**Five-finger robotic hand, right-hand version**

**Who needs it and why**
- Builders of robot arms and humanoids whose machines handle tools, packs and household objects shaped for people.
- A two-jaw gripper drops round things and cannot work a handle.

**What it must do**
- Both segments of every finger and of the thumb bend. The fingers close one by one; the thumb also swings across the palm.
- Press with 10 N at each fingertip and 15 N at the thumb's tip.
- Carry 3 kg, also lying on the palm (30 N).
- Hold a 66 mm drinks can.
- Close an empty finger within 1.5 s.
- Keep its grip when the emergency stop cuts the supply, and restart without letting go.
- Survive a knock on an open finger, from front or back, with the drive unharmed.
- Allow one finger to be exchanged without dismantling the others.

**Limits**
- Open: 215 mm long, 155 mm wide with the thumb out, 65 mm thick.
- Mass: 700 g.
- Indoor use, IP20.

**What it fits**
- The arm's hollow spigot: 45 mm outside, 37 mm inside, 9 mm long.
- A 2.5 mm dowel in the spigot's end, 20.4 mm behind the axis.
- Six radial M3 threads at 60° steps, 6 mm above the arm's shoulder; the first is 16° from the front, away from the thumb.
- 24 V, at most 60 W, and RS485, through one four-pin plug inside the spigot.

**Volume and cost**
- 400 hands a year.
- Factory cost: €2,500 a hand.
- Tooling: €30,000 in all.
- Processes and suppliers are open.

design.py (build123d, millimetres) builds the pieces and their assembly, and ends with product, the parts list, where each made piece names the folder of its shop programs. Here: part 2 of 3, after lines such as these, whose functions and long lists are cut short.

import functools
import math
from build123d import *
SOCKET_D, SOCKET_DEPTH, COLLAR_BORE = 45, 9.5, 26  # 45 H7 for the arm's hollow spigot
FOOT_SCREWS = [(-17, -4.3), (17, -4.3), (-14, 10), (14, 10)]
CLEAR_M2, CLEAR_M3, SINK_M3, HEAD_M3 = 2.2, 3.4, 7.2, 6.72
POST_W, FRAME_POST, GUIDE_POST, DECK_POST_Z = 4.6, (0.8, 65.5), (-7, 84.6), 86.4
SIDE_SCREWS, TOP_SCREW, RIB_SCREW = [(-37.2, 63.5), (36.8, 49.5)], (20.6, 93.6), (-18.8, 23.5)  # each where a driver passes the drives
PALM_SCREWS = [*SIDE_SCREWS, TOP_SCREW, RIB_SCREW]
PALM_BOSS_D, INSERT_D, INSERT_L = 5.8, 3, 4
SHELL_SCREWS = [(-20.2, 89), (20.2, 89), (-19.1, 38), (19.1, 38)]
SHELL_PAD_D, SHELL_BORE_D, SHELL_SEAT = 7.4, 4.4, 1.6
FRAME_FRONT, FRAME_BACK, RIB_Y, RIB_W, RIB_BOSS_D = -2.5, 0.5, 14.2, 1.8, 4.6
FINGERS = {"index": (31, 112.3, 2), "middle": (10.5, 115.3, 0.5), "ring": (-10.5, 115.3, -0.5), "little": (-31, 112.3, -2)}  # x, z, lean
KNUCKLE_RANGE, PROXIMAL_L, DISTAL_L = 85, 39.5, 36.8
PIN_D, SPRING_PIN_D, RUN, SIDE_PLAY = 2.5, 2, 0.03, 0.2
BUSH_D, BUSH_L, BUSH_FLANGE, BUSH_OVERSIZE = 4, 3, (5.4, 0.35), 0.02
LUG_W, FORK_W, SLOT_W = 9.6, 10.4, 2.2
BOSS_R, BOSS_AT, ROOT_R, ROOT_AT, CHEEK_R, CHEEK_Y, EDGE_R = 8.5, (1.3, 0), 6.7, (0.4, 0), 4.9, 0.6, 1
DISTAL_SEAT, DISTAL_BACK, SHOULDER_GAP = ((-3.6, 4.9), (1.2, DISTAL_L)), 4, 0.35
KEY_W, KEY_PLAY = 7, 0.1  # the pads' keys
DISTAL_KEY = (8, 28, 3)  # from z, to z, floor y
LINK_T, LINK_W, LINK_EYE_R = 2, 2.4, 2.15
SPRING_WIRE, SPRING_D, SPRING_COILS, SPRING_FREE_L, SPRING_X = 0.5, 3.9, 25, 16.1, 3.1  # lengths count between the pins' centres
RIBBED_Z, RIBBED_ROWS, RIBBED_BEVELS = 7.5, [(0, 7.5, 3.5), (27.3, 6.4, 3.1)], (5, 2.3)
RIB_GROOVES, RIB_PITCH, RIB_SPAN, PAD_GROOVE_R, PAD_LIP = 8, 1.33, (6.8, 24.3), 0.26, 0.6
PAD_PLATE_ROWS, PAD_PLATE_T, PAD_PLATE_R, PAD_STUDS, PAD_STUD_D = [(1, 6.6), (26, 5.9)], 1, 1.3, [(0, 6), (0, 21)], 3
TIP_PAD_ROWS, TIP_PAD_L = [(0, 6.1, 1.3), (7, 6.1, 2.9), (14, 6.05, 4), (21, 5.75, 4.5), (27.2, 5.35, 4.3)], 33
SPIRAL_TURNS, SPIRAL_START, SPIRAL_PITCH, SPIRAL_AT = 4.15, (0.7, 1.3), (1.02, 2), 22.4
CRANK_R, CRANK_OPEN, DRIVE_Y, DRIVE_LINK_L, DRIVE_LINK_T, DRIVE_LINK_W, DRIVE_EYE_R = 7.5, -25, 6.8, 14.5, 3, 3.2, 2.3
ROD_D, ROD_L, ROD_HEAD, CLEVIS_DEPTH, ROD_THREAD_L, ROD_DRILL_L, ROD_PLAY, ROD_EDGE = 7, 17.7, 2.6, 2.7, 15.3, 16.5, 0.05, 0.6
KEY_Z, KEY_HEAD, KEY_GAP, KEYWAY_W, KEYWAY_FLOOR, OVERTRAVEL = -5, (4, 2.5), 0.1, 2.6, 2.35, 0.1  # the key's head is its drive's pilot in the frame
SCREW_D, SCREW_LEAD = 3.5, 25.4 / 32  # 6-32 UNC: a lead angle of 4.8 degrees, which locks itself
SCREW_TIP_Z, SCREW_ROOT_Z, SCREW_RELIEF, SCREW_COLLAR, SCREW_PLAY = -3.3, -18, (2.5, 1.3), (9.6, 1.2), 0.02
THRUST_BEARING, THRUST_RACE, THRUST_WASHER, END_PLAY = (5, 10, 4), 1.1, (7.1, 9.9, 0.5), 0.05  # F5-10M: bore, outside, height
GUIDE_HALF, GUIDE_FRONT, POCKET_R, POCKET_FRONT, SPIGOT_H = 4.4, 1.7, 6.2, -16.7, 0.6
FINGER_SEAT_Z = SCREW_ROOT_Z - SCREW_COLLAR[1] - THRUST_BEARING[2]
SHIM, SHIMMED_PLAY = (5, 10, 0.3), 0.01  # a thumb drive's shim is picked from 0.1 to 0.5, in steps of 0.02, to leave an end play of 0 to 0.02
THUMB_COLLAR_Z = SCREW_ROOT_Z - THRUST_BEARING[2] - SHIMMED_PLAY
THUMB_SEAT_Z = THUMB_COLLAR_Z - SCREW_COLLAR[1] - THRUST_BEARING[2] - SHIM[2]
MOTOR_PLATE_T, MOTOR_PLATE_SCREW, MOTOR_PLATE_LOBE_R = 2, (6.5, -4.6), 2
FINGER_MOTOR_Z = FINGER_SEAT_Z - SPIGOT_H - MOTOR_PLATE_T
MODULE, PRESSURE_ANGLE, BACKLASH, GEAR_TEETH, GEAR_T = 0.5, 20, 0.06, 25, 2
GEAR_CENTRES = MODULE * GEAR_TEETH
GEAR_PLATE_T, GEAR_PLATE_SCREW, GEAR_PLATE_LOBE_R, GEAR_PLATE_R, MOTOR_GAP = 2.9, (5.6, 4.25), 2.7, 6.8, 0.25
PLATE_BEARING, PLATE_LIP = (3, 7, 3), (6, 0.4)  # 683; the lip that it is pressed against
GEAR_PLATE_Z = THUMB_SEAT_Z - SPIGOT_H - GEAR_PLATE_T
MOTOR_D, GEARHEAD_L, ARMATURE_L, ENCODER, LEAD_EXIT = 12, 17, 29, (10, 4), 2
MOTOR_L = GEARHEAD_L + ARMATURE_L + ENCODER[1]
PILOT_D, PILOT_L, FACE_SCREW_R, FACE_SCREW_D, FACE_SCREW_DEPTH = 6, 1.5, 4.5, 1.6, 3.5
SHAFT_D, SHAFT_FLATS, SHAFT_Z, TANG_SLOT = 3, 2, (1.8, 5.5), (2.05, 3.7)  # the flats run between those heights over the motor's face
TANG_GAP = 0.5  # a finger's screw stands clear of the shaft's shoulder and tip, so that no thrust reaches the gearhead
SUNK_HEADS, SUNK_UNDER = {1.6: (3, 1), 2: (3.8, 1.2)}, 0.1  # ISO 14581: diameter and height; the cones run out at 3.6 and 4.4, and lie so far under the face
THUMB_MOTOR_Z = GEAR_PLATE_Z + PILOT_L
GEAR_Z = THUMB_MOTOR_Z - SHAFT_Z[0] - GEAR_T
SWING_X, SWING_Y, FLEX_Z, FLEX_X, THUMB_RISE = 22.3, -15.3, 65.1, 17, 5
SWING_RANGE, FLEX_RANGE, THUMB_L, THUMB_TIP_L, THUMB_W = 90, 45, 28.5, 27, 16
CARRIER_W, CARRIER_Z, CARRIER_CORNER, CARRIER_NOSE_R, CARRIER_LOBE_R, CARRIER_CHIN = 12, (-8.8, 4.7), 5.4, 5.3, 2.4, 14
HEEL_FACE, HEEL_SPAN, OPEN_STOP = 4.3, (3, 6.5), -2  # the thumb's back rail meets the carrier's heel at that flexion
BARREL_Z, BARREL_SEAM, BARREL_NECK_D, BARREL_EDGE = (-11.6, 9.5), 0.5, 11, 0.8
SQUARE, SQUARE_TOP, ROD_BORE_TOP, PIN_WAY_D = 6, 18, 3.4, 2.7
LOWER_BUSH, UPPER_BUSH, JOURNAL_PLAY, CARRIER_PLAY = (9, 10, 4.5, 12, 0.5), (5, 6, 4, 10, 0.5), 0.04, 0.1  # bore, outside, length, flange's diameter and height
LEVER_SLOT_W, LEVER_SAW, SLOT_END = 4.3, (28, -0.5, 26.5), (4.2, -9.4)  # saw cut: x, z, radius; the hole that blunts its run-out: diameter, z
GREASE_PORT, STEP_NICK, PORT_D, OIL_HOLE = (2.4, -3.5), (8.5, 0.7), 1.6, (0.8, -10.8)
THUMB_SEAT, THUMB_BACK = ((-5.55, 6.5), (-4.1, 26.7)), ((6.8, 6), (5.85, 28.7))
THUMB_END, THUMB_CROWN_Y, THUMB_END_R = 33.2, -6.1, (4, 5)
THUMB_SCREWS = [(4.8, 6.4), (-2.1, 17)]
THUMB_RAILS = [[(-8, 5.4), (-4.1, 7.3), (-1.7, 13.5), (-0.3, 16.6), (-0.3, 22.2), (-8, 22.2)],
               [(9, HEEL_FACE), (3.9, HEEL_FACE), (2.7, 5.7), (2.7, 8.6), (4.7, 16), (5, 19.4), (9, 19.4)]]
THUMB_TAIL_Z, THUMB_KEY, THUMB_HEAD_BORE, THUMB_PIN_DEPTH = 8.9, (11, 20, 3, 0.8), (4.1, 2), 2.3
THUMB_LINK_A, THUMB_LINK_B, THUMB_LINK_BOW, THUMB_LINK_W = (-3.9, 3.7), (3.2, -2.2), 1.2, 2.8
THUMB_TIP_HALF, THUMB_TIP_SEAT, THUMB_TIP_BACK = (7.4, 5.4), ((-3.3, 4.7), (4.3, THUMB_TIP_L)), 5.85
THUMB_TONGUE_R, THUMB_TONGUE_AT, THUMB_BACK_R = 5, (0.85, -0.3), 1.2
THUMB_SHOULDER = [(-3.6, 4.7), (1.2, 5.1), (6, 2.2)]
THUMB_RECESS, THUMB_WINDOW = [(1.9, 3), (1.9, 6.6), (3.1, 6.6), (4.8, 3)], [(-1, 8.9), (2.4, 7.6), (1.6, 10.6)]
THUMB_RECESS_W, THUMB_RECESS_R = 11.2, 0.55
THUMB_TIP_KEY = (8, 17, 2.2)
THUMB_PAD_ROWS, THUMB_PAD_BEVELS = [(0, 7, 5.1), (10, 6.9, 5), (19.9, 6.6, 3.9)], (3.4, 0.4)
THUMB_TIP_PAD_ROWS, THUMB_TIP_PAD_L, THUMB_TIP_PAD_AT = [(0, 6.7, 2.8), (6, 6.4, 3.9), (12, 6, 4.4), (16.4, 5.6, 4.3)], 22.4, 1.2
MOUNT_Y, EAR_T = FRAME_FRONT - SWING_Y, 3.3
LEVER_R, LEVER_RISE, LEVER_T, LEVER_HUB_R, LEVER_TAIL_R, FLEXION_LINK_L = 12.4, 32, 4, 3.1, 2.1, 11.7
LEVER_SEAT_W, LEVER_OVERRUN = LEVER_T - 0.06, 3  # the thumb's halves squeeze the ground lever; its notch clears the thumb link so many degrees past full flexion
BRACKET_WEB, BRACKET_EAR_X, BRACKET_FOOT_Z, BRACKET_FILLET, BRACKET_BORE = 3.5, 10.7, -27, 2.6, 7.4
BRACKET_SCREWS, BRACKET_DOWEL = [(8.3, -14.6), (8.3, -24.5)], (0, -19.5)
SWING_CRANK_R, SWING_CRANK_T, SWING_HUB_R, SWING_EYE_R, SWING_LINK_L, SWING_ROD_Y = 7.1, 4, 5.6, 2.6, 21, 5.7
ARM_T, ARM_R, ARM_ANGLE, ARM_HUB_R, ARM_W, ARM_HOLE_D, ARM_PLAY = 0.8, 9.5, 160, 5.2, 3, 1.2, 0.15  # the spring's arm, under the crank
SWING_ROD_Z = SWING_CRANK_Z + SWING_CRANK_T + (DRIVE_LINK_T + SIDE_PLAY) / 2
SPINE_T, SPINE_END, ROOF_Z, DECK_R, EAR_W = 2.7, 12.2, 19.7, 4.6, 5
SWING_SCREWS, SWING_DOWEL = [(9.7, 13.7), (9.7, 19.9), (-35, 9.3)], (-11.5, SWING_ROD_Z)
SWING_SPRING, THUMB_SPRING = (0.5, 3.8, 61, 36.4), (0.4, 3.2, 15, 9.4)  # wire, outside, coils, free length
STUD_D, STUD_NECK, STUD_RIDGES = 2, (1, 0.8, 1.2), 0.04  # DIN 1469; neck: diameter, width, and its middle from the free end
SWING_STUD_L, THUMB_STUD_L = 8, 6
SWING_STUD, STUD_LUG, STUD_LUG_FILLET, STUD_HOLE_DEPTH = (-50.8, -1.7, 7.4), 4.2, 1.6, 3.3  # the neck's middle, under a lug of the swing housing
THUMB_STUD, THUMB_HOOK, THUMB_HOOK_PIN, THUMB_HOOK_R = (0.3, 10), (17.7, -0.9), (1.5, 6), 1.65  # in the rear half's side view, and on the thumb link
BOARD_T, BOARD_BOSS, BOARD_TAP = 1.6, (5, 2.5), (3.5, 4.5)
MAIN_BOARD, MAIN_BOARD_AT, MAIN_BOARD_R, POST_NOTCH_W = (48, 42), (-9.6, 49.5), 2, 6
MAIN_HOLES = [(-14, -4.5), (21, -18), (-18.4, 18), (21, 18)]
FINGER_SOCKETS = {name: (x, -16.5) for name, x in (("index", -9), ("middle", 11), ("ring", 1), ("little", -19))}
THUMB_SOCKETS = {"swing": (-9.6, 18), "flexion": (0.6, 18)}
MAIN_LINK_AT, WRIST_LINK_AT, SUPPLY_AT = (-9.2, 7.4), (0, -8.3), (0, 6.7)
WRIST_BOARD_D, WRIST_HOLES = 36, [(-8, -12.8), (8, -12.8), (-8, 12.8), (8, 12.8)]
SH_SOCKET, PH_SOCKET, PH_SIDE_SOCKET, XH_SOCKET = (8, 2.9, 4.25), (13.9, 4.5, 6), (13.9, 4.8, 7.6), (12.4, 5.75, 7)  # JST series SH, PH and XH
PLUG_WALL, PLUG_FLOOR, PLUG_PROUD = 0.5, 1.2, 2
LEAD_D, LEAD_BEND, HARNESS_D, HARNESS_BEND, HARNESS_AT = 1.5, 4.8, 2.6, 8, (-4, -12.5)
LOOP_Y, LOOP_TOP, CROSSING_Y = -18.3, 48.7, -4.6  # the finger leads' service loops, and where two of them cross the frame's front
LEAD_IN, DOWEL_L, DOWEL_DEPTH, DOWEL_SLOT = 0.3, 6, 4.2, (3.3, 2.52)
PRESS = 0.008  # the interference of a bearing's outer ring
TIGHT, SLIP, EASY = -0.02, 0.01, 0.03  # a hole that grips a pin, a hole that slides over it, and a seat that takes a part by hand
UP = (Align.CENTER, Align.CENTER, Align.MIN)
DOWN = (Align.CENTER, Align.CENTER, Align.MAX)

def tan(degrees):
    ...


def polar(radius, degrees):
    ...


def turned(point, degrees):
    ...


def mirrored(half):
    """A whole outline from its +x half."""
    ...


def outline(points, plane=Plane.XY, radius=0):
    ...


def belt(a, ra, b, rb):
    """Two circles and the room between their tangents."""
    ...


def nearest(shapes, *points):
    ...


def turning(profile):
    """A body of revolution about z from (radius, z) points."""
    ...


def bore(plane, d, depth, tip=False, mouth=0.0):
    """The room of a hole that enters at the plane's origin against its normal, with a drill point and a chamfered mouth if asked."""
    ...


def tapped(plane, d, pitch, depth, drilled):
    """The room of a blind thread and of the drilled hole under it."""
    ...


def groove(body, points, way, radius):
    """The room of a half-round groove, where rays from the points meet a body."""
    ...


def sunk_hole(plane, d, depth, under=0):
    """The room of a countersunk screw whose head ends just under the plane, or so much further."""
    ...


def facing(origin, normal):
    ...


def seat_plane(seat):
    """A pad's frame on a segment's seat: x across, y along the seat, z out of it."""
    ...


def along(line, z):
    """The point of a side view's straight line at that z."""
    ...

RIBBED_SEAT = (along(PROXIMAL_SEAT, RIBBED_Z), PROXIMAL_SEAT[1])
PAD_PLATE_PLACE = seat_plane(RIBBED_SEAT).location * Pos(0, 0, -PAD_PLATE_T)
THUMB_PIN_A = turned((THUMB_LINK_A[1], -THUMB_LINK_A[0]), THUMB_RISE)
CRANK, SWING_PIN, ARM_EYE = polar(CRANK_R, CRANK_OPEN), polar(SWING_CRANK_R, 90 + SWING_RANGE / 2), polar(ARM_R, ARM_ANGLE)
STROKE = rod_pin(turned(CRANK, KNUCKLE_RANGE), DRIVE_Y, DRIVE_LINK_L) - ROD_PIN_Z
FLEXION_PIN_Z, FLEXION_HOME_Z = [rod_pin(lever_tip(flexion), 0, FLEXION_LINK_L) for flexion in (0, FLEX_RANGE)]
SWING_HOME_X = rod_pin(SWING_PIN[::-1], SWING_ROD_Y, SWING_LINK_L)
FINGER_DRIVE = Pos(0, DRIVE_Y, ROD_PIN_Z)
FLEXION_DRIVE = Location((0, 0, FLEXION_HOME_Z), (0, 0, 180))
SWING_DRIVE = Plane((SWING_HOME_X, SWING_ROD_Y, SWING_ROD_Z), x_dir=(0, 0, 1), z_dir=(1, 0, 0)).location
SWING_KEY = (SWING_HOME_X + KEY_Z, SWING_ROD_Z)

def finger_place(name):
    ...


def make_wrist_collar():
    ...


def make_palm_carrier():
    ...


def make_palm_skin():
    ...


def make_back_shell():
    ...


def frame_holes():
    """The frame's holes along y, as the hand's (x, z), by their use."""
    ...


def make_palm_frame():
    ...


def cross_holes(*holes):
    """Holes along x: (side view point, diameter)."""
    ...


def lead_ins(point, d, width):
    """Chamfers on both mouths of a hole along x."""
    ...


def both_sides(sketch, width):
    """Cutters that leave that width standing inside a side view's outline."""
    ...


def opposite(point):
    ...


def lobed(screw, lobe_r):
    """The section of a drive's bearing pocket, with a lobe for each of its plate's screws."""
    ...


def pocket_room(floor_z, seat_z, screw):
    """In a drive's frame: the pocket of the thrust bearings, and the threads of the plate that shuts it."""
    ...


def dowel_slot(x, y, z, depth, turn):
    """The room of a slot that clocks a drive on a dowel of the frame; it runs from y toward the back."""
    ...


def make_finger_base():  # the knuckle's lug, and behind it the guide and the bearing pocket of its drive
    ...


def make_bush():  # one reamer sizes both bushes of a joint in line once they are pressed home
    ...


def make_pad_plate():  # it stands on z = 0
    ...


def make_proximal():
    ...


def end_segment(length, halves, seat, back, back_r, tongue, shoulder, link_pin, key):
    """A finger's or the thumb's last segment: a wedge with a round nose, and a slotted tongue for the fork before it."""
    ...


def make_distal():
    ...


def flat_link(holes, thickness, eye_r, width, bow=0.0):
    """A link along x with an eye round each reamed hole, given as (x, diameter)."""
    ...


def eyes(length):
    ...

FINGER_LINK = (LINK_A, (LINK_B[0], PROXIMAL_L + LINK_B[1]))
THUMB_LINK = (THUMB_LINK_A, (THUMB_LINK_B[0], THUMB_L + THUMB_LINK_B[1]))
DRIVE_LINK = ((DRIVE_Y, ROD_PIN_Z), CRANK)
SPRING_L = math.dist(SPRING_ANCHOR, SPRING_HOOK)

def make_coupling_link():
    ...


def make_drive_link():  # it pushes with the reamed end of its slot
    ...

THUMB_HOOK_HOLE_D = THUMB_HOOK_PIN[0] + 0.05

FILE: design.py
def make_thumb_link():
    with BuildPart() as link:
        add(flat_link(eyes(math.dist(*THUMB_LINK)), LINK_T, LINK_EYE_R, THUMB_LINK_W, -THUMB_LINK_BOW))
        with Locations(THUMB_HOOK):
            Cylinder(THUMB_HOOK_R, LINK_T, align=UP)
            Hole(THUMB_HOOK_HOLE_D / 2)
    return link.part


def make_return_spring():
    return make_ring(SPRING_D - 2 * SPRING_WIRE, SPRING_D, SPRING_L)


def link_place(ends, thickness=LINK_T):
    (y0, z0), (y1, z1) = ends
    return Plane((-thickness / 2, y0, z0), x_dir=(0, y1 - y0, z1 - z0), z_dir=(1, 0, 0)).location


# The thumb's springs from stud to hook: in the carrier's frame, and in the thumb's
SWING_SPRING_ENDS = (SWING_STUD, (*ARM_EYE, BARREL_Z[1] + ARM_T / 2))
THUMB_SPRING_ENDS = [(THUMB_STUD_L - STUD_NECK[2] - THUMB_W / 2, *point) for point in (THUMB_STUD, tuple((link_place(THUMB_LINK) * Pos(*THUMB_HOOK)).position)[1:])]


def make_swing_spring():
    return make_ring(SWING_SPRING[1] - 2 * SWING_SPRING[0], SWING_SPRING[1], math.dist(*SWING_SPRING_ENDS))


def make_thumb_spring():
    return make_ring(THUMB_SPRING[1] - 2 * THUMB_SPRING[0], THUMB_SPRING[1], math.dist(*THUMB_SPRING_ENDS))


# ======== Pads: each lies on z = 0 of its own frame and runs along y

def cushion(rows, fullness):
    """A loft through arched sections; a fullness of 0.05 gives half an ellipse, more is squarer."""
    arch, sections = mirrored([(1, 0), (0.95, 1), (fullness, 1.1)]), []
    for y, half, height in rows:
        sections.append(Wire([Edge.make_bezier(*[(half * u, y, height * v) for u, v in arch]), Edge.make_line((-half, y, 0), (half, y, 0))]))
    return Solid.make_loft(sections)


def ribbed_cushion(rows, bevels, span):
    """A segment's pad with bevelled ends and lengthwise grooves."""
    body, (_, half, high), (length, end_half, end_high) = cushion(rows, 1.35), rows[0], rows[-1]
    pitch = lambda y: RIB_PITCH * (half + (end_half - half) * y / length) / ((half + end_half) / 2)
    lines = [[((k - (RIB_GROOVES - 1) / 2) * pitch(y), y, 9) for y in (span[0], sum(span) / 2, span[1])] for k in range(RIB_GROOVES)]
    with BuildPart() as pad:
        add(body)
        add([groove(body, line, (0, 0, -1), PAD_GROOVE_R) for line in lines], mode=Mode.SUBTRACT)
        split(bisect_by=facing((0, 0, PAD_LIP), (0, high - PAD_LIP, -bevels[0])))
        split(bisect_by=facing((0, length, PAD_LIP), (0, PAD_LIP - end_high, -bevels[1])))
    return pad.part


def spiral_cushion(rows, length, centre, turns):
    """A tip's pad with a round nose and a spiral print."""
    start, half, high = rows[-1]
    guide = Edge.make_spline([Vector(row) for row in rows + [(start + (length - start) * s, half * c, high * c) for c, s in (polar(1, a) for a in (30, 55, 78))]])
    body = cushion([tuple(guide @ (k / 19)) for k in range(20)], 1.05)
    spiral = []
    for turn in (k / 24 for k in range(round(turns * 24) + 1)):
        (c, s), (across_r, along_r) = polar(1, 360 * turn - 90), [r + p * turn for r, p in zip(SPIRAL_START, SPIRAL_PITCH)]
        spiral.append((across_r * c, centre - 0.15 * turn + along_r * s, 9))
    with BuildPart() as pad:
        add(body)
        add(groove(body, spiral, (0, 0, -1), PAD_GROOVE_R), mode=Mode.SUBTRACT)
    return pad.part


def tip_key(seat, key):
    """The key under a tip's pad, which stands in the segment's pocket."""
    start, end = [math.dist(seat[0], along(seat, z)) for z in key[:2]]
    with BuildPart() as block:
        with BuildSketch():
            with Locations((0, (start + end) / 2 - 0.2)):
                SlotOverall(end - start - 0.9, KEY_W - 2 * KEY_PLAY, rotation=90)
        extrude(amount=-1.2)
    return block.part


def make_ribbed_pad():
    with BuildPart() as pad:
        add(ribbed_cushion(RIBBED_ROWS, RIBBED_BEVELS, RIB_SPAN))
        with Locations(*PAD_STUDS):
            Cylinder(PAD_STUD_D / 2 - KEY_PLAY, PAD_PLATE_T - KEY_PLAY, align=DOWN)
    return pad.part


def make_tip_pad():
    with BuildPart() as pad:
        add(spiral_cushion(TIP_PAD_ROWS, TIP_PAD_L, SPIRAL_AT, SPIRAL_TURNS))
        add(tip_key(DISTAL_SEAT, DISTAL_KEY))
    return pad.part


def make_thumb_pad():
    start, end, width, depth = THUMB_KEY
    with BuildPart() as pad:
        add(ribbed_cushion(THUMB_PAD_ROWS, THUMB_PAD_BEVELS, (4.8, 18)))
        with Locations((0, (start + end) / 2 - THUMB_SEAT[0][1], 0)):
            Box(width - 2 * KEY_PLAY, end - start - 3, depth - KEY_PLAY, align=DOWN)
    return pad.part


def thumb_tip_pad_seat():
    return along(THUMB_TIP_SEAT, THUMB_TIP_SEAT[0][1] + THUMB_TIP_PAD_AT), THUMB_TIP_SEAT[1]


def make_thumb_tip_pad():
    with BuildPart() as pad:
        add(spiral_cushion(THUMB_TIP_PAD_ROWS, THUMB_TIP_PAD_L, 13.2, SPIRAL_TURNS - 1))
        add(tip_key(thumb_tip_pad_seat(), THUMB_TIP_KEY))
    return pad.part


# ======== Screw drives: each piece lies in its drive's frame

def screw_profile(collar_z):
    """(radius, z) from the thread's tip over its relief to the land behind the collar."""
    r, land, (relief_d, relief_w), (collar_d, collar_t) = SCREW_D / 2, (THRUST_BEARING[0] - SCREW_PLAY) / 2, SCREW_RELIEF, SCREW_COLLAR
    front = [(land - LEAD_IN, SCREW_ROOT_Z), (land, SCREW_ROOT_Z - LEAD_IN), (land, collar_z)] if collar_z < SCREW_ROOT_Z else []
    return [(0, SCREW_TIP_Z), (r - 0.5, SCREW_TIP_Z), (r, SCREW_TIP_Z - 0.5), (r, SCREW_ROOT_Z + relief_w), (relief_d / 2, SCREW_ROOT_Z + relief_w),
            (relief_d / 2, SCREW_ROOT_Z), *front, (collar_d / 2, collar_z), (collar_d / 2, collar_z - collar_t), (land, collar_z - collar_t)]


def land_end(z):
    land = (THRUST_BEARING[0] - SCREW_PLAY) / 2
    return [(land, z + LEAD_IN), (land - LEAD_IN, z)]


LEAD_SCREW_END = FINGER_MOTOR_Z + SHAFT_Z[0] + TANG_GAP
LEAD_SCREW_PROFILE = [*screw_profile(SCREW_ROOT_Z), *land_end(LEAD_SCREW_END), (0, LEAD_SCREW_END)]
GEARED_SCREW_END, JOURNAL_R, LAND_END = GEAR_Z - 2 * LEAD_IN, (SHAFT_D - SLIP) / 2, THUMB_SEAT_Z + SHIM[2] + 0.2
GEARED_SCREW_PROFILE = [*screw_profile(THUMB_COLLAR_Z), *land_end(LAND_END), (JOURNAL_R, LAND_END), (JOURNAL_R, GEARED_SCREW_END + LEAD_IN),
                        (JOURNAL_R - LEAD_IN, GEARED_SCREW_END), (0, GEARED_SCREW_END)]


def flats(low, high):
    """Cutters that leave two flats on a shaft."""
    return [Solid.make_box(2, 4, high - low, Plane((x, -2, low))) for x in (SHAFT_FLATS / 2, -SHAFT_FLATS / 2 - 2)]


def make_lead_screw():  # its slot takes the flats of the motor's shaft
    with BuildPart() as screw:
        revolve(outline(LEAD_SCREW_PROFILE, Plane.XZ), Axis.Z)
        with Locations((0, 0, LEAD_SCREW_END)):
            Box(TANG_SLOT[0], 8, TANG_SLOT[1], align=UP, mode=Mode.SUBTRACT)
    return screw.part


def make_geared_screw():
    with BuildPart() as screw:
        revolve(outline(GEARED_SCREW_PROFILE, Plane.XZ), Axis.Z)
        add(flats(GEARED_SCREW_END, GEAR_Z + GEAR_T), mode=Mode.SUBTRACT)
    return screw.part


KEYWAY_Z = (KEY_Z - STROKE - OVERTRAVEL, KEY_Z + OVERTRAVEL)


def threaded_rod(link_t):
    """The nut of a screw drive, with a clevis for its link."""
    r = (ROD_D - ROD_PLAY) / 2
    with BuildPart() as rod:
        revolve(outline([(0, -ROD_L), (r - LEAD_IN, -ROD_L), (r, LEAD_IN - ROD_L), (r, ROD_HEAD - ROD_EDGE), (r - ROD_EDGE, ROD_HEAD), (0, ROD_HEAD)], Plane.XZ), Axis.Z)
        add(tapped(facing((0, 0, -ROD_L), (0, 0, -1)), SCREW_D, SCREW_LEAD, ROD_THREAD_L, ROD_DRILL_L), mode=Mode.SUBTRACT)
        with Locations((0, 0, -CLEVIS_DEPTH)):
            Box(link_t + SIDE_PLAY, 8, 8, align=UP, mode=Mode.SUBTRACT)
        add(cross_holes(((0, 0), PIN_D + TIGHT)), mode=Mode.SUBTRACT)
    return rod.part


def make_push_rod():
    with BuildPart() as rod:
        add(threaded_rod(DRIVE_LINK_T))
        with BuildSketch(Plane.XZ.offset(KEYWAY_FLOOR)):
            add(belt((0, KEYWAY_Z[0]), KEYWAY_W / 2, (0, KEYWAY_Z[1]), KEYWAY_W / 2))
        extrude(amount=2, mode=Mode.SUBTRACT)
    return rod.part


def make_flexion_rod():  # its link keeps it from turning in the carrier
    return threaded_rod(LINK_T)


KEY_L = DRIVE_Y - KEYWAY_FLOOR - KEY_GAP
KEY_PROFILE = [(0, -KEY_L), (PIN_D / 2 - 0.2, -KEY_L), (PIN_D / 2, 0.2 - KEY_L), (PIN_D / 2, 0), (KEY_HEAD[0] / 2, 0), (KEY_HEAD[0] / 2, KEY_HEAD[1] - LEAD_IN),
               (KEY_HEAD[0] / 2 - LEAD_IN, KEY_HEAD[1]), (0, KEY_HEAD[1])]


def make_key_pin():  # its origin is under the head
    with BuildPart() as key:
        revolve(outline(KEY_PROFILE, Plane.XZ), Axis.Z)
    return key.part


def spigot(seat_z):
    """The pilot of a plate in its bearing pocket, whose face carries the thrust bearing."""
    r = THRUST_BEARING[1] / 2
    return turning([(0, seat_z - SPIGOT_H), (r, seat_z - SPIGOT_H), (r, seat_z), (0, seat_z)])


def make_motor_plate():
    with BuildPart() as plate:
        extrude(Plane.XY.offset(FINGER_MOTOR_Z) * lobed(MOTOR_PLATE_SCREW, MOTOR_PLATE_LOBE_R), MOTOR_PLATE_T, dir=(0, 0, 1))
        add(spigot(FINGER_SEAT_Z))
        with Locations((0, 0, FINGER_SEAT_Z)):
            Hole((PILOT_D + SLIP) / 2)
            with Locations(*opposite(MOTOR_PLATE_SCREW)):
                Hole(CLEAR_M2 / 2)
        for point in opposite((FACE_SCREW_R, 0)):
            add(sunk_hole(facing((*point, FINGER_SEAT_Z), (0, 0, 1)), FACE_SCREW_D, MOTOR_PLATE_T + SPIGOT_H, SPIGOT_H), mode=Mode.SUBTRACT)
    return plate.part


def beside_motor():
    """The section of a thumb drive's bearing pocket, hollowed where the motor passes."""
    with BuildSketch() as section:
        add(lobed(GEAR_PLATE_SCREW, GEAR_PLATE_LOBE_R))
        with Locations((GEAR_CENTRES, 0)):
            Circle(MOTOR_D / 2 + MOTOR_GAP, mode=Mode.SUBTRACT)
    return section.sketch


THUMB_FACE_SCREWS = [(GEAR_CENTRES, side * FACE_SCREW_R) for side in (1, -1)]


def make_gear_plate():
    back = lambda x, y: facing((x, y, GEAR_PLATE_Z), (0, 0, -1))
    with BuildPart() as plate:
        with BuildSketch(Plane.XY.offset(GEAR_PLATE_Z)):
            add(lobed(GEAR_PLATE_SCREW, GEAR_PLATE_LOBE_R))
            add(belt((0, 0), POCKET_R - 0.2, (GEAR_CENTRES, 0), GEAR_PLATE_R))
        extrude(amount=PILOT_L)
        extrude(Plane.XY.offset(GEAR_PLATE_Z) * beside_motor(), GEAR_PLATE_T, dir=(0, 0, 1))
        add(spigot(THUMB_SEAT_Z))
        add(bore(facing((0, 0, THUMB_SEAT_Z), (0, 0, 1)), PLATE_BEARING[1] - PRESS, THUMB_SEAT_Z - GEAR_PLATE_Z - PLATE_LIP[1], mouth=LEAD_IN), mode=Mode.SUBTRACT)
        add([bore(back(0, 0), PLATE_LIP[0], GEAR_PLATE_T), bore(back(GEAR_CENTRES, 0), PILOT_D + SLIP, PILOT_L)], mode=Mode.SUBTRACT)
        add([sunk_hole(back(*point), 2, GEAR_PLATE_T) for point in opposite(GEAR_PLATE_SCREW)], mode=Mode.SUBTRACT)
        add([sunk_hole(back(*point), FACE_SCREW_D, PILOT_L) for point in THUMB_FACE_SCREWS], mode=Mode.SUBTRACT)
    return plate.part


def gear_bore():
    with BuildSketch() as section:
        Circle((SHAFT_D + EASY) / 2)
        Rectangle(SHAFT_FLATS + EASY, 4, mode=Mode.INTERSECT)
    return section.sketch


def make_gear():  # involute; it stands on z = 0, with a tooth gap on +x
    pitch_r, step = GEAR_CENTRES / 2, 360 / GEAR_TEETH
    base_r, root_r, tip_r = pitch_r * math.cos(math.radians(PRESSURE_ANGLE)), pitch_r - 1.25 * MODULE, pitch_r + MODULE
    involute = lambda r: math.tan(a := math.acos(min(base_r / r, 1))) - a
    gap = lambda r: math.degrees((math.pi * MODULE / 2 + BACKLASH) / (2 * pitch_r) - involute(pitch_r) + involute(r))
    with BuildPart() as gear:
        Cylinder(tip_r, GEAR_T, align=UP)
        with BuildSketch(mode=Mode.PRIVATE) as tooth_gap:
            with BuildLine():
                flanks = [[polar(r, side * gap(r)) for r in (root_r, base_r, pitch_r, tip_r + 0.1)] for side in (1, -1)]
                for root, *flank in flanks:
                    Line(root, flank[0])
                    ThreePointArc(*flank)
                Line(flanks[0][0], flanks[1][0])
                Line(flanks[0][-1], flanks[1][-1])
            make_face()
        with BuildSketch():
            add([tooth_gap.sketch.rotate(Axis.Z, k * step) for k in range(GEAR_TEETH)])
            add(gear_bore())
        extrude(amount=GEAR_T, dir=(0, 0, 1), mode=Mode.SUBTRACT)
    return gear.part


# ======== Thumb

JOURNAL_BOTTOM, JOURNAL_TOP = BARREL_Z[0] - LOWER_BUSH[2], SQUARE_TOP + CARRIER_PLAY + UPPER_BUSH[2]

def make_thumb_carrier():
    r, (low, high), (bottom, top), neck = CARRIER_W / 2, CARRIER_Z, BARREL_Z, BARREL_NECK_D / 2
    lower, upper = (LOWER_BUSH[0] - JOURNAL_PLAY) / 2, (UPPER_BUSH[0] - JOURNAL_PLAY) / 2
    pin_a = (FLEX_X + THUMB_PIN_A[0], THUMB_PIN_A[1])
    heel = [(FLEX_X + x, z) for x, z in (turned((HEEL_FACE, -y), THUMB_RISE + OPEN_STOP) for y in HEEL_SPAN[::-1])]
    with BuildPart() as carrier:
        with BuildSketch(Plane.XZ):
            add(outline([(-r, low), (CARRIER_CHIN, low), *heel, (FLEX_X, high), (-r, high)]))
            add(belt((FLEX_X, 0), CARRIER_NOSE_R, pin_a, CARRIER_LOBE_R))
        extrude(amount=r, both=True)
        fillet(carrier.edges().filter_by(Axis.Z).group_by(Axis.X)[0], CARRIER_CORNER)
        for side in (1, -1):
            with Locations(facing((FLEX_X, side * LUG_W / 2, 0), (0, side, 0))):
                Cylinder(BOSS_R + 0.3, 3, align=UP, mode=Mode.SUBTRACT)
        add(bore(facing((STEP_NICK[0], -r, STEP_NICK[1]), (0, -1, 0)), PORT_D, r - LUG_W / 2), mode=Mode.SUBTRACT)
        add(turning([(0, JOURNAL_BOTTOM), (lower - LEAD_IN, JOURNAL_BOTTOM), (lower, JOURNAL_BOTTOM + LEAD_IN), (lower, bottom), (r - LEAD_IN, bottom), (r, bottom + LEAD_IN),
                     (r, low - BARREL_SEAM), (neck, low - BARREL_SEAM), (neck, high + BARREL_SEAM), (r, high + BARREL_SEAM), (r, top - BARREL_EDGE), (r - BARREL_EDGE, top),
                     (upper, top), (upper, JOURNAL_TOP - LEAD_IN), (upper - LEAD_IN, JOURNAL_TOP), (0, JOURNAL_TOP)]))
        with Locations((0, 0, top)):  # the square for the spring's arm and the swing crank
            Box(SQUARE, SQUARE, SQUARE_TOP - top, align=UP)
        # The flexion rod's guide, the slot for its link and lever, and the way in for its pin
        add(bore(facing((0, 0, JOURNAL_BOTTOM), (0, 0, -1)), ROD_D, ROD_BORE_TOP - JOURNAL_BOTTOM, tip=True), mode=Mode.SUBTRACT)
        with BuildSketch(Plane.XZ):
            with Locations(LEVER_SAW[:2]):
                Circle(LEVER_SAW[2])
        extrude(amount=LEVER_SLOT_W / 2, both=True, mode=Mode.SUBTRACT)
        add([bore(facing((r, 0, SLOT_END[1]), (1, 0, 0)), SLOT_END[0], r), bore(facing((0, r, FLEXION_PIN_Z), (0, 1, 0)), PIN_WAY_D, r)], mode=Mode.SUBTRACT)
        for (x, z), d, depth in (((FLEX_X, 0), BUSH_D, 2 * r), (pin_a, PIN_D + TIGHT, 2 * r), (GREASE_PORT, PORT_D, 4.5), ((0, OIL_HOLE[1]), OIL_HOLE[0], r)):
            add(bore(facing((x, -r, z), (0, -1, 0)), d, depth), mode=Mode.SUBTRACT)
        for (x, z), d in (((FLEX_X, 0), BUSH_D), (pin_a, PIN_D)):
            add([Location((x, 0, z), (0, 0, 90)) * cone for cone in lead_ins((0, 0), d, LUG_W)], mode=Mode.SUBTRACT)
    return carrier.part


def thumb_half(side):
    """A side plate with the two rails that meet its fellow's; side 1 is the one toward the palm's face."""
    start, end, key_w, key_depth = THUMB_KEY
    outer = side * THUMB_W / 2
    corners = (THUMB_CROWN_Y, THUMB_END), along(THUMB_BACK, THUMB_END)
    with BuildSketch() as profile:
        add(outline([along(THUMB_BACK, 0), along(THUMB_SEAT, 0), THUMB_SEAT[1], *corners]))
        for corner, radius in zip(corners, THUMB_END_R):
            fillet(nearest(profile.vertices(), corner), radius)
        Circle(BOSS_R)
        fillet(nearest(profile.vertices(), (-5.6, 6.4), (6.8, 5), THUMB_SEAT[1]), 2.6)
    with BuildPart() as half:
        extrude(Plane.YZ * profile.sketch, THUMB_W / 2, dir=(side, 0, 0))
        fillet(half.faces().sort_by(Axis.X, reverse=side < 0)[-1].edges(), EDGE_R)
        with BuildSketch(Plane.YZ):
            Rectangle(30, 80)
            add([outline(rail) for rail in THUMB_RAILS], mode=Mode.SUBTRACT)
        extrude(amount=side * FORK_W / 2, mode=Mode.SUBTRACT)
        extrude(outline([(0, 0), (10, 0), (10, THUMB_TAIL_Z), (0, THUMB_TAIL_Z)], Plane.YZ), LEVER_SEAT_W / 2, both=True, mode=Mode.SUBTRACT)
        key = [(y + shift, z) for shift, zs in ((key_depth, (start, end)), (-3, (end, start))) for y, z in (along(THUMB_SEAT, z) for z in zs)]
        extrude(outline(key, Plane.YZ, 1.5), key_w / 2, both=True, mode=Mode.SUBTRACT)
        add([bore(facing((side * FORK_W / 2, 0, z), (-side, 0, 0)), PIN_D + (SLIP if side > 0 else TIGHT), THUMB_PIN_DEPTH) for z in (0, THUMB_L)], mode=Mode.SUBTRACT)
        add(cross_holes(*[(point, 2 if side > 0 else CLEAR_M2) for point in THUMB_SCREWS]), mode=Mode.SUBTRACT)
        if side < 0:  # the hole for the spring's stud, and room for the screws' heads, the first open to the edge
            add(cross_holes((THUMB_STUD, STUD_D)), mode=Mode.SUBTRACT)
            with BuildSketch(Plane.YZ.offset(outer)):
                add(belt(THUMB_SCREWS[0], THUMB_HEAD_BORE[0] / 2, (10, THUMB_SCREWS[0][1] + 1), THUMB_HEAD_BORE[0] / 2))
                with Locations(THUMB_SCREWS[1]):
                    Circle(THUMB_HEAD_BORE[0] / 2)
            extrude(amount=THUMB_HEAD_BORE[1], mode=Mode.SUBTRACT)
    return half.part


def make_thumb_front():
    return thumb_half(1)


def make_thumb_rear():
    return thumb_half(-1)


def make_thumb_tip():
    with BuildSketch() as shoulder:
        with BuildLine():
            ThreePointArc(*THUMB_SHOULDER)
            Polyline(THUMB_SHOULDER[2], (8, THUMB_SHOULDER[2][1]), (8, -7), (-8, -7), (-8, THUMB_SHOULDER[0][1]), THUMB_SHOULDER[0])
        make_face()
    with BuildPart() as tip:
        add(end_segment(THUMB_TIP_L, THUMB_TIP_HALF, THUMB_TIP_SEAT, THUMB_TIP_BACK, THUMB_BACK_R, (THUMB_TONGUE_AT, THUMB_TONGUE_R), shoulder.sketch, THUMB_LINK_B, THUMB_TIP_KEY))
        add(both_sides(outline(THUMB_RECESS, radius=THUMB_RECESS_R), THUMB_RECESS_W), mode=Mode.SUBTRACT)
        add(both_sides(outline(THUMB_WINDOW, radius=THUMB_RECESS_R), LUG_W), mode=Mode.SUBTRACT)  # round corners
    return tip.part


LEVER_TAIL = turned((-THUMB_SCREWS[0][1], -THUMB_SCREWS[0][0]), -THUMB_RISE - LEVER_RISE)
LEVER_HOLES = [((0, 0), PIN_D + SLIP), (LEVER_TAIL, 2 + RUN), ((LEVER_R, 0), PIN_D + TIGHT)]


def make_flexion_lever():  # along +x from the flexion axis; the thumb's first screw clamps its tail
    with BuildPart() as lever:
        with BuildSketch():
            add([belt((0, 0), LEVER_HUB_R, (LEVER_R, 0), DRIVE_EYE_R), belt((0, 0), LEVER_HUB_R, LEVER_TAIL, LEVER_TAIL_R)])
            eye_path = [turned((-THUMB_PIN_A[0], THUMB_PIN_A[1]), k * (FLEX_RANGE + LEVER_OVERRUN) / 2 - LEVER_RISE) for k in range(3)]
            SlotArc(Edge.make_three_point_arc(*eye_path), 2 * (LINK_EYE_R + SIDE_PLAY), mode=Mode.SUBTRACT)  # room for the thumb link's eye
            for point, d in LEVER_HOLES:
                with Locations(point):
                    Circle(d / 2, mode=Mode.SUBTRACT)
        extrude(amount=LEVER_T)
        with Locations((LEVER_R, 0, LEVER_T / 2)):
            Box(2 * CLEVIS_DEPTH, 8, LINK_T + SIDE_PLAY, mode=Mode.SUBTRACT)
    return lever.part


def make_swing_crank():  # pressed onto the carrier's square
    with BuildPart() as crank:
        with BuildSketch():
            add(belt((0, 0), SWING_HUB_R, SWING_PIN, SWING_EYE_R))
            Rectangle(SQUARE + TIGHT, SQUARE + TIGHT, mode=Mode.SUBTRACT)
            with Locations(SWING_PIN):
                Circle((PIN_D + TIGHT) / 2, mode=Mode.SUBTRACT)
        extrude(amount=SWING_CRANK_T)
    return crank.part


def make_spring_arm():  # on the carrier's square, shut in by the crank
    with BuildPart() as arm:
        with BuildSketch() as blank:
            Circle(ARM_HUB_R)
            add(belt((0, 0), ARM_W / 2, ARM_EYE, ARM_W / 2))
            fillet(nearest(blank.vertices(), *[polar(ARM_HUB_R, ARM_ANGLE + side * 17) for side in (1, -1)]), 1)
            Rectangle(SQUARE + ARM_PLAY, SQUARE + ARM_PLAY, mode=Mode.SUBTRACT)
            with Locations(ARM_EYE):
                Circle(ARM_HOLE_D / 2, mode=Mode.SUBTRACT)
        extrude(amount=ARM_T)
    return arm.part


THUMB_END_Z, BRACKET_TOP = THUMB_SEAT_Z - SPIGOT_H, BARREL_Z[0] - LOWER_BUSH[4]


def make_thumb_bracket():  # the carrier's lower bearing and the flexion drive's housing, in the carrier's frame
    web, ear_y = BRACKET_WEB, MOUNT_Y - EAR_T
    with BuildPart() as bracket:
        with BuildSketch(Plane.XY.offset(BRACKET_FOOT_Z)) as foot:
            Circle(POCKET_R)
            add(outline([(-web, 0), (web, 0), (web, ear_y), (BRACKET_EAR_X, ear_y), (BRACKET_EAR_X, MOUNT_Y), (-web, MOUNT_Y)]))
            fillet(nearest(foot.vertices(), (web, ear_y), (web, POCKET_R - 1), (-web, POCKET_R - 1)), BRACKET_FILLET)
        extrude(amount=BRACKET_TOP - BRACKET_FOOT_Z)
        extrude(FLEXION_DRIVE * Pos(0, 0, THUMB_END_Z) * beside_motor(), BRACKET_FOOT_Z - FLEXION_HOME_Z - THUMB_END_Z, dir=(0, 0, 1))
        add([FLEXION_DRIVE * room for room in pocket_room(SCREW_ROOT_Z, THUMB_SEAT_Z, GEAR_PLATE_SCREW)], mode=Mode.SUBTRACT)
        top = facing((0, 0, BRACKET_TOP), (0, 0, 1))
        add([bore(top, LOWER_BUSH[1], LOWER_BUSH[2], mouth=LEAD_IN), bore(top, BRACKET_BORE, 25)], mode=Mode.SUBTRACT)
        add([bore(facing((x, MOUNT_Y, z), (0, 1, 0)), CLEAR_M2, EAR_T) for x, z in BRACKET_SCREWS], mode=Mode.SUBTRACT)
        add(bore(facing((BRACKET_DOWEL[0], MOUNT_Y, BRACKET_DOWEL[1]), (0, 1, 0)), PIN_D + SLIP, DOWEL_DEPTH, tip=True), mode=Mode.SUBTRACT)
    return bracket.part


DECK_Z = SQUARE_TOP + CARRIER_PLAY + UPPER_BUSH[4]


def make_swing_housing():  # the carrier's upper bearing and the swing drive's housing, in the carrier's frame
    pocket_x, guide_x = SWING_HOME_X + POCKET_FRONT, SWING_HOME_X + GUIDE_FRONT
    front, low, spine_y, ear_y, (ear_x, ear_z) = SWING_ROD_Y - GUIDE_HALF, SWING_ROD_Z - GUIDE_HALF, MOUNT_Y - SPINE_T, MOUNT_Y - EAR_T, SWING_SCREWS[2]
    with BuildPart() as housing:
        # Guide, roof over the link, spine, and both ears: x from, x to, front, bottom, top
        for left, right, y, bottom, top in ((pocket_x, guide_x, front, low, JOURNAL_TOP), (guide_x, 0, front, ROOF_Z, JOURNAL_TOP), (guide_x, SPINE_END, spine_y, low, JOURNAL_TOP),
                                            (DECK_R, SPINE_END, ear_y, low, JOURNAL_TOP), (ear_x - EAR_W / 2, ear_x + EAR_W / 2, ear_y, ear_z - EAR_W / 2, low)):
            extrude(outline([(left, y), (right, y), (right, MOUNT_Y), (left, MOUNT_Y)], Plane.XY.offset(bottom)), top - bottom, dir=(0, 0, 1))
        with BuildSketch(Plane.XY.offset(DECK_Z)):
            Circle(DECK_R)
            Rectangle(2 * DECK_R, MOUNT_Y, align=(Align.CENTER, Align.MIN))
        extrude(amount=JOURNAL_TOP - DECK_Z)
        with BuildSketch(Plane(SWING_DRIVE * Pos(0, 0, THUMB_END_Z))) as pocket:  # with the lug for the spring's stud
            add(beside_motor())
            with Locations((-GUIDE_HALF, 0)):
                Rectangle(STUD_LUG, SWING_ROD_Y - SWING_STUD[1] + STUD_LUG / 2, align=Align.MIN)
            fillet(nearest(pocket.vertices(), (-GUIDE_HALF, GUIDE_HALF), (STUD_LUG - GUIDE_HALF, POCKET_R)), STUD_LUG_FILLET)
        extrude(amount=POCKET_FRONT - THUMB_END_Z)
        add(bore(facing((*SWING_STUD[:2], low), (0, 0, -1)), STUD_D, STUD_HOLE_DEPTH), mode=Mode.SUBTRACT)
        add([SWING_DRIVE * room for room in pocket_room(SCREW_ROOT_Z, THUMB_SEAT_Z, GEAR_PLATE_SCREW)], mode=Mode.SUBTRACT)
        add(SWING_DRIVE * bore(facing((0, 0, THUMB_END_Z), (0, 0, -1)), ROD_D, GUIDE_FRONT - THUMB_END_Z + 1), mode=Mode.SUBTRACT)
        add(bore(facing((0, 0, DECK_Z), (0, 0, -1)), UPPER_BUSH[1], JOURNAL_TOP - DECK_Z, mouth=LEAD_IN), mode=Mode.SUBTRACT)
        add([bore(facing((x, MOUNT_Y, z), (0, 1, 0)), CLEAR_M2, EAR_T) for x, z in SWING_SCREWS], mode=Mode.SUBTRACT)
        key = facing((SWING_KEY[0], MOUNT_Y, SWING_KEY[1]), (0, 1, 0))
        add([bore(key, PIN_D + TIGHT, DRIVE_Y), bore(key, KEY_HEAD[0] + 0.2, MOUNT_Y - SWING_ROD_Y - DRIVE_Y)], mode=Mode.SUBTRACT)
        add(dowel_slot(SWING_DOWEL[0], spine_y, SWING_DOWEL[1], SPINE_T, 0), mode=Mode.SUBTRACT)
    return housing.part


# ======== Boards

def make_main_board():
    with BuildPart() as board:
        with BuildSketch():
            RectangleRounded(*MAIN_BOARD, MAIN_BOARD_R)
            with Locations(*MAIN_HOLES):
                Circle(CLEAR_M2 / 2, mode=Mode.SUBTRACT)
            x, y = [post - middle for post, middle in zip(FRAME_POST, MAIN_BOARD_AT)]
            add(belt((x, y), POST_NOTCH_W / 2, (x, MAIN_BOARD[1]), POST_NOTCH_W / 2), mode=Mode.SUBTRACT)
        extrude(amount=BOARD_T)
    return board.part


def make_wrist_board():
    with BuildPart() as board:
        with BuildSketch():
            Circle(WRIST_BOARD_D / 2)
            with Locations(*WRIST_HOLES):
                Circle(CLEAR_M2 / 2, mode=Mode.SUBTRACT)
        extrude(amount=BOARD_T)
    return board.part


# ======== Bought parts

def make_screw(d, length, head_d, head_h, key, sunk=False):
    """A screw with a hexagon socket; its origin is under the head, or on top of a countersunk one."""
    tip, rim = [(d / 2, 0.12 * d - length), (0.38 * d, -length), (0, -length)], head_h - (head_d - d) / 2
    cone = [(0, 0), (head_d / 2, 0), *[(head_d / 2, -rim)] * (rim > 0.01), (d / 2, -head_h)]
    head = cone if sunk else [(0, head_h), (head_d / 2 - 0.15, head_h), (head_d / 2, head_h - 0.15), (head_d / 2, 0), (d / 2, 0)]
    with BuildPart() as screw:
        add(turning(head + tip))
        with BuildSketch(Plane.XY.offset(0 if sunk else head_h)):
            RegularPolygon(key / 2, 6, major_radius=False)
        extrude(amount=-0.55 * head_h, mode=Mode.SUBTRACT)
    return screw.part


def make_pin(d, length):
    with BuildPart() as pin:
        Cylinder(d / 2, length, align=UP)
        chamfer(pin.edges().filter_by(GeomType.CIRCLE), d / 10)
    return pin.part


def make_stud(length):
    r, ridges, (neck_d, neck_w), neck_z, edge = STUD_D / 2, (STUD_D + STUD_RIDGES) / 2, STUD_NECK[:2], length - STUD_NECK[2], STUD_D / 10
    with BuildPart() as stud:
        add(turning([(0, 0), (ridges - edge, 0), (ridges, edge), (ridges, length / 2), (r, neck_z - neck_w / 2), (neck_d / 2, neck_z - neck_w / 2),
                     (neck_d / 2, neck_z + neck_w / 2), (r, neck_z + neck_w / 2), (r, length - edge), (r - edge, length), (0, length)]))
    return stud.part


def make_ring(inside, outside, length):
    with BuildPart() as ring:
        Cylinder(outside / 2, length, align=UP)
        Hole(inside / 2)
    return ring.part


def make_insert():
    with BuildPart() as insert:
        Cylinder(INSERT_D / 2, INSERT_L, align=DOWN)
        Hole(1)
    return insert.part


def make_flanged_bush(inside, outside, length, flange_d, flange_t):
    """A polymer plain bearing as pressed in; its origin is under the flange."""
    r = outside / 2 + PRESS
    with BuildPart() as bush:
        add(turning([(inside / 2, flange_t), (flange_d / 2, flange_t), (flange_d / 2, 0), (r, 0), (r, flange_t + LEAD_IN - length), (r - LEAD_IN, flange_t - length), (inside / 2, flange_t - length)]))
    return bush.part


def make_housing_race():
    """Of a thrust bearing; it stands on z = 0."""
    return make_ring(THRUST_BEARING[0] + 0.2, THRUST_BEARING[1], THRUST_RACE)


def make_shaft_race():
    """With the cage and its balls."""
    inner, outer, top = THRUST_BEARING[0] / 2, THRUST_BEARING[1] / 2 - 0.1, THRUST_BEARING[2]
    with BuildPart() as race:
        add(turning([(inner, top), (outer, top), (outer, top - THRUST_RACE), (outer - 0.4, top - THRUST_RACE), (outer - 0.4, THRUST_RACE), (inner + 0.5, THRUST_RACE),
                     (inner + 0.5, top - THRUST_RACE), (inner, top - THRUST_RACE)]))
    return race.part


def make_inner_ring(d, outside, width):
    return make_ring(d, d + 0.32 * (outside - d), width)


def make_outer_ring(d, outside, width):
    """With its shields."""
    shield, ring = d / 2 + 0.16 * (outside - d) + 0.05, outside / 2 - 0.16 * (outside - d)
    with BuildPart() as outer:
        add(turning([(ring, 0), (outside / 2, 0), (outside / 2, width), (ring, width), (ring, width - 0.3), (shield, width - 0.3), (shield, 0.3), (ring, 0.3)]))
    return outer.part


def make_gearmotor():
    """Gearhead, motor and encoder below z = 0, the pilot above."""
    r, cap, seam, neck = MOTOR_D / 2, ENCODER[0] / 2, -GEARHEAD_L, -GEARHEAD_L - ARMATURE_L
    with BuildPart() as case:
        add(turning([(0, -MOTOR_L), (cap - 0.4, -MOTOR_L), (cap, 0.4 - MOTOR_L), (cap, neck), (r - 0.4, neck), (r, neck + 0.4), (r, seam - 0.2), (r - 0.2, seam), (r, seam + 0.2),
                     (r, 0), (PILOT_D / 2, 0), (PILOT_D / 2, PILOT_L - LEAD_IN), (PILOT_D / 2 - LEAD_IN, PILOT_L), (SHAFT_D / 2 + 0.02, PILOT_L), (SHAFT_D / 2 + 0.02, -4), (0, -4)]))
        with Locations(*opposite((FACE_SCREW_R, 0))):
            Hole(FACE_SCREW_D / 2, FACE_SCREW_DEPTH)
    return case.part


def make_gearmotor_output():
    with BuildPart() as output:
        with Locations((0, 0, -3.95)):
            Cylinder(SHAFT_D / 2, 3.95 + SHAFT_Z[1], align=UP)
        add(flats(*SHAFT_Z), mode=Mode.SUBTRACT)
        chamfer(output.faces().sort_by(Axis.Z)[-1].edges(), LEAD_IN)
    return output.part


def make_plug(length, width, height, grip=0.03):
    """In its socket's frame, with a key on one flank; its ends grip the socket."""
    with BuildPart() as plug:
        with Locations((0, 0, PLUG_FLOOR)):
            Box(length - 2 * PLUG_WALL + grip, width - 2 * PLUG_WALL, height - PLUG_FLOOR + PLUG_PROUD, align=UP)
        with Locations((0, (width - PLUG_WALL) / 2, PLUG_FLOOR)):
            Box(length / 3, PLUG_WALL, height - PLUG_FLOOR + PLUG_PROUD, align=UP)
    return plug.part


def make_socket(length, width, height):
    with BuildPart() as socket:
        Box(length, width, height, align=UP)
        add(make_plug(length, width, height, 0), mode=Mode.SUBTRACT)
    return socket.part


# ======== Places

THUMB = Pos(SWING_X, SWING_Y, FLEX_Z)
THUMB_ROOT = THUMB * Plane((FLEX_X, 0, 0), x_dir=(0, -1, 0), z_dir=(1, 0, tan(THUMB_RISE))).location
THUMB_JOINT = THUMB_ROOT * Pos(0, 0, THUMB_L)
THUMB_SIDE = THUMB * Rot(0, 0, -90)  # the carrier's frame, turned so that its pins lie along x like a finger's
SWING, FLEXION = THUMB * SWING_DRIVE, THUMB * FLEXION_DRIVE
MAIN_BOARD_PLACE = Plane.XZ.offset(BOARD_BOSS[1] - FRAME_FRONT).location * Pos(*MAIN_BOARD_AT)
WRIST_BOARD_PLACE = Plane((0, 0, SOCKET_DEPTH), x_dir=(-1, 0, 0), z_dir=(0, 0, -1)).location
KNUCKLES = [finger_place(name) for name in FINGERS]
MIDDLES = [place * Pos(0, 0, PROXIMAL_L) for place in KNUCKLES]
DRIVES = [place * FINGER_DRIVE for place in KNUCKLES]
GEARED = {"swing": SWING, "flexion": FLEXION}
SHAFTS = {**{name: drive * Pos(0, 0, FINGER_MOTOR_Z) for name, drive in zip(FINGERS, DRIVES)},
          **{name: drive * Location((GEAR_CENTRES, 0, THUMB_MOTOR_Z), (180, 0, 0)) for name, drive in GEARED.items()}}
SOCKETS = {**{name: MAIN_BOARD_PLACE * Location((x, y - SH_SOCKET[2] / 2, BOARD_T + SH_SOCKET[1] / 2), (-90, 0, 180)) for name, (x, y) in FINGER_SOCKETS.items()},
           **{name: MAIN_BOARD_PLACE * Pos(x, y, BOARD_T) for name, (x, y) in THUMB_SOCKETS.items()}}
MAIN_LINK = MAIN_BOARD_PLACE * Plane((MAIN_LINK_AT[0] - PH_SIDE_SOCKET[2] / 2, MAIN_LINK_AT[1], BOARD_T + PH_SIDE_SOCKET[1] / 2), x_dir=(0, 1, 0), z_dir=(1, 0, 0)).location
WRIST_LINK = Pos(*WRIST_LINK_AT, SOCKET_DEPTH)


def across(point, length):
    """The place of a pin along x, centred on the finger."""
    return Location((-length / 2, *point), (0, 90, 0))


def spring_place(start, end):
    return facing(start, Vector(end) - Vector(start)).location


def head_down(x, y, z):
    return Location((x, y, z), (180, 0, 0))


def from_front(x, y, z):
    return Location((x, y, z), (90, 0, 0))


def from_back(x, y, z):
    return Location((x, y, z), (-90, 0, 0))


def bent(corners, radius):
    """Points and directions along a cable that runs straight between these corners and rounds each of them."""
    corners = [Vector(corner) for corner in corners]
    ways = [(end - start).normalized() for start, end in zip(corners, corners[1:])]
    path = [(corners[0], ways[0])]
    for corner, before, after in zip(corners[1:], ways, ways[1:]):
        run = radius * tan(before.get_angle(after) / 2)
        middle = corner + (after - before).normalized() * (math.hypot(radius, run) - radius)
        path += [(corner - before * run, before), (middle, (before + after).normalized()), (corner + after * run, after)]
    path.append((corners[-1], ways[-1]))
    return [path[0], *[here for here, last in zip(path[1:-1], path) if min((here[0] - other[0]).length for other in (last, path[-1])) > 0.5], path[-1]]


def lead(name):
    """A motor's lead, from its encoder into its plug. A finger's comes forward under the main board and makes a loop in front of it."""
    plug, cap = (SOCKETS[name] * Pos(0, 0, SH_SOCKET[2] + PLUG_PROUD)).position, (SHAFTS[name] * Pos(0, 0, LEAD_EXIT - MOTOR_L)).position
    if name in FINGERS:
        x, z = {"index": (-13.5, 19.6), "middle": (-0.5, 26.5)}.get(name, (cap.X, cap.Z))
        crossing = [(cap.X, CROSSING_Y, cap.Z), (x, CROSSING_Y, z)] if x != cap.X else []
        return bent([cap - Vector(0, ENCODER[0] / 2), *crossing, (x, LOOP_Y, z), (x, LOOP_Y, LOOP_TOP), (plug.X, plug.Y, LOOP_TOP), plug], LEAD_BEND)
    corners = {"flexion": [(0.5, -19.3, cap.Z), (plug.X, -19.3, plug.Z)], "swing": [(cap.X, -19.6, 85), (-9, -20.2, 76), (plug.X, -20, plug.Z)]}[name]
    return bent([cap + (Vector(corners[0]) - cap).normalized() * ENCODER[0] / 2, *corners, plug], LEAD_BEND)


def harness():
    """From the wrist board's plug, up between the leads' loops, to the main board's."""
    start, end = [(place * Pos(0, 0, size[2] + PLUG_PROUD)).position for place, size in ((WRIST_LINK, PH_SOCKET), (MAIN_LINK, PH_SIDE_SOCKET))]
    return bent([start, start + Vector(0, 0, 3.2), (*HARNESS_AT, start.Z + 9.4), (*HARNESS_AT, end.Z - 14), (HARNESS_AT[0], end.Y, end.Z), end], HARNESS_BEND)


if __name__ == "__main__":
    collar, frame, carrier, skin, shell = make_wrist_collar(), make_palm_frame(), make_palm_carrier(), make_palm_skin(), make_back_shell()
    base, proximal, distal, ribbed_pad, tip_pad = make_finger_base(), make_proximal(), make_distal(), make_ribbed_pad(), make_tip_pad()
    coupling_link, drive_link, spring, bush = make_coupling_link(), make_drive_link(), make_return_spring(), make_bush()
    pad_plate, shim = make_pad_plate(), make_ring(*SHIM)
    lead_screw, geared_screw, push_rod, key_pin = make_lead_screw(), make_geared_screw(), make_push_rod(), make_key_pin()
    motor_plate, gear_plate, gear, motor, motor_output = make_motor_plate(), make_gear_plate(), make_gear(), make_gearmotor(), make_gearmotor_output()
    pins = {(d, length): make_pin(d, length) for d, lengths in ((PIN_D, (4, 6, 8, 14, 16)), (SPRING_PIN_D, (10, 16))) for length in lengths}
    m2 = {length: make_screw(2, length, 3.8, 2, 1.5) for length in (4, 6, 12, 20)}
    sunk = {d: make_screw(d, length, *SUNK_HEADS[d], 0.6 * d, sunk=True) for d, length in ((FACE_SCREW_D, 4), (2, 6))}
    foot_screw, insert = make_screw(3, 8, HEAD_M3, 1.86, 2, sunk=True), make_insert()
    shaft_race, housing_race, thrust_washer = make_shaft_race(), make_housing_race(), make_ring(*THRUST_WASHER)
    inner_ring, outer_ring = make_inner_ring(*PLATE_BEARING), make_outer_ring(*PLATE_BEARING)
    sh_socket, sh_plug = make_socket(*SH_SOCKET), make_plug(*SH_SOCKET)

    holes, pivots, geared = frame_holes(), [*KNUCKLES, *MIDDLES, THUMB_ROOT, THUMB_JOINT], list(GEARED.values())
    thrust_bearings = [*[place * Pos(0, 0, FINGER_SEAT_Z) for place in DRIVES], *[place * seat for place in geared for seat in (head_down(0, 0, SCREW_ROOT_Z), Pos(0, 0, THUMB_SEAT_Z + SHIM[2]))]]
    plate_bearings = [place * Pos(0, 0, GEAR_PLATE_Z + PLATE_LIP[1]) for place in geared]

    assembly = Compound(children=[
        Location() * collar,  # Wrist collar-1
        Location() * frame,  # Palm frame-1
        Location() * carrier,  # Palm carrier-1
        Location() * skin,  # Palm skin-1
        Location() * shell,  # Back shell-1
        *[head_down(x, y, SOCKET_DEPTH + (SINK_M3 - HEAD_M3) / 2) * foot_screw for x, y in FOOT_SCREWS],  # Foot screw
        *[from_back(x, FRAME_FRONT, z) * insert for x, z in PALM_SCREWS],  # Insert
        *[from_back(x, FRAME_BACK, z) * m2[6] for x, z in PALM_SCREWS[:3]],  # Palm screw
        from_back(RIB_SCREW[0], RIB_Y, RIB_SCREW[1]) * m2[20],  # Rib screw-1
        *[from_back(x, RIB_Y + SHELL_SEAT, z) * m2[6] for x, z in SHELL_SCREWS],  # Shell screw
        *[from_back(x, FRAME_FRONT, z) * pins[PIN_D, DOWEL_L] for x, z in holes["dowels"][:4]],  # Dowel
        *[from_front(x, FRAME_BACK, z) * pins[PIN_D, DOWEL_L] for x, z in holes["dowels"][4:]],  # Dowel

        *[place * base for place in KNUCKLES],  # Finger base
        *[place * proximal for place in KNUCKLES],  # Proximal
        *[place * distal for place in MIDDLES],  # Distal
        *[place * PAD_PLATE_PLACE * pad_plate for place in KNUCKLES],  # Pad plate
        *[place * seat_plane(RIBBED_SEAT).location * ribbed_pad for place in KNUCKLES],  # Ribbed pad
        *[place * seat_plane(DISTAL_SEAT).location * tip_pad for place in MIDDLES],  # Tip pad
        *[place * link_place(FINGER_LINK) * coupling_link for place in KNUCKLES],  # Coupling link
        *[place * link_place(DRIVE_LINK, DRIVE_LINK_T) * drive_link for place in KNUCKLES],  # Drive link
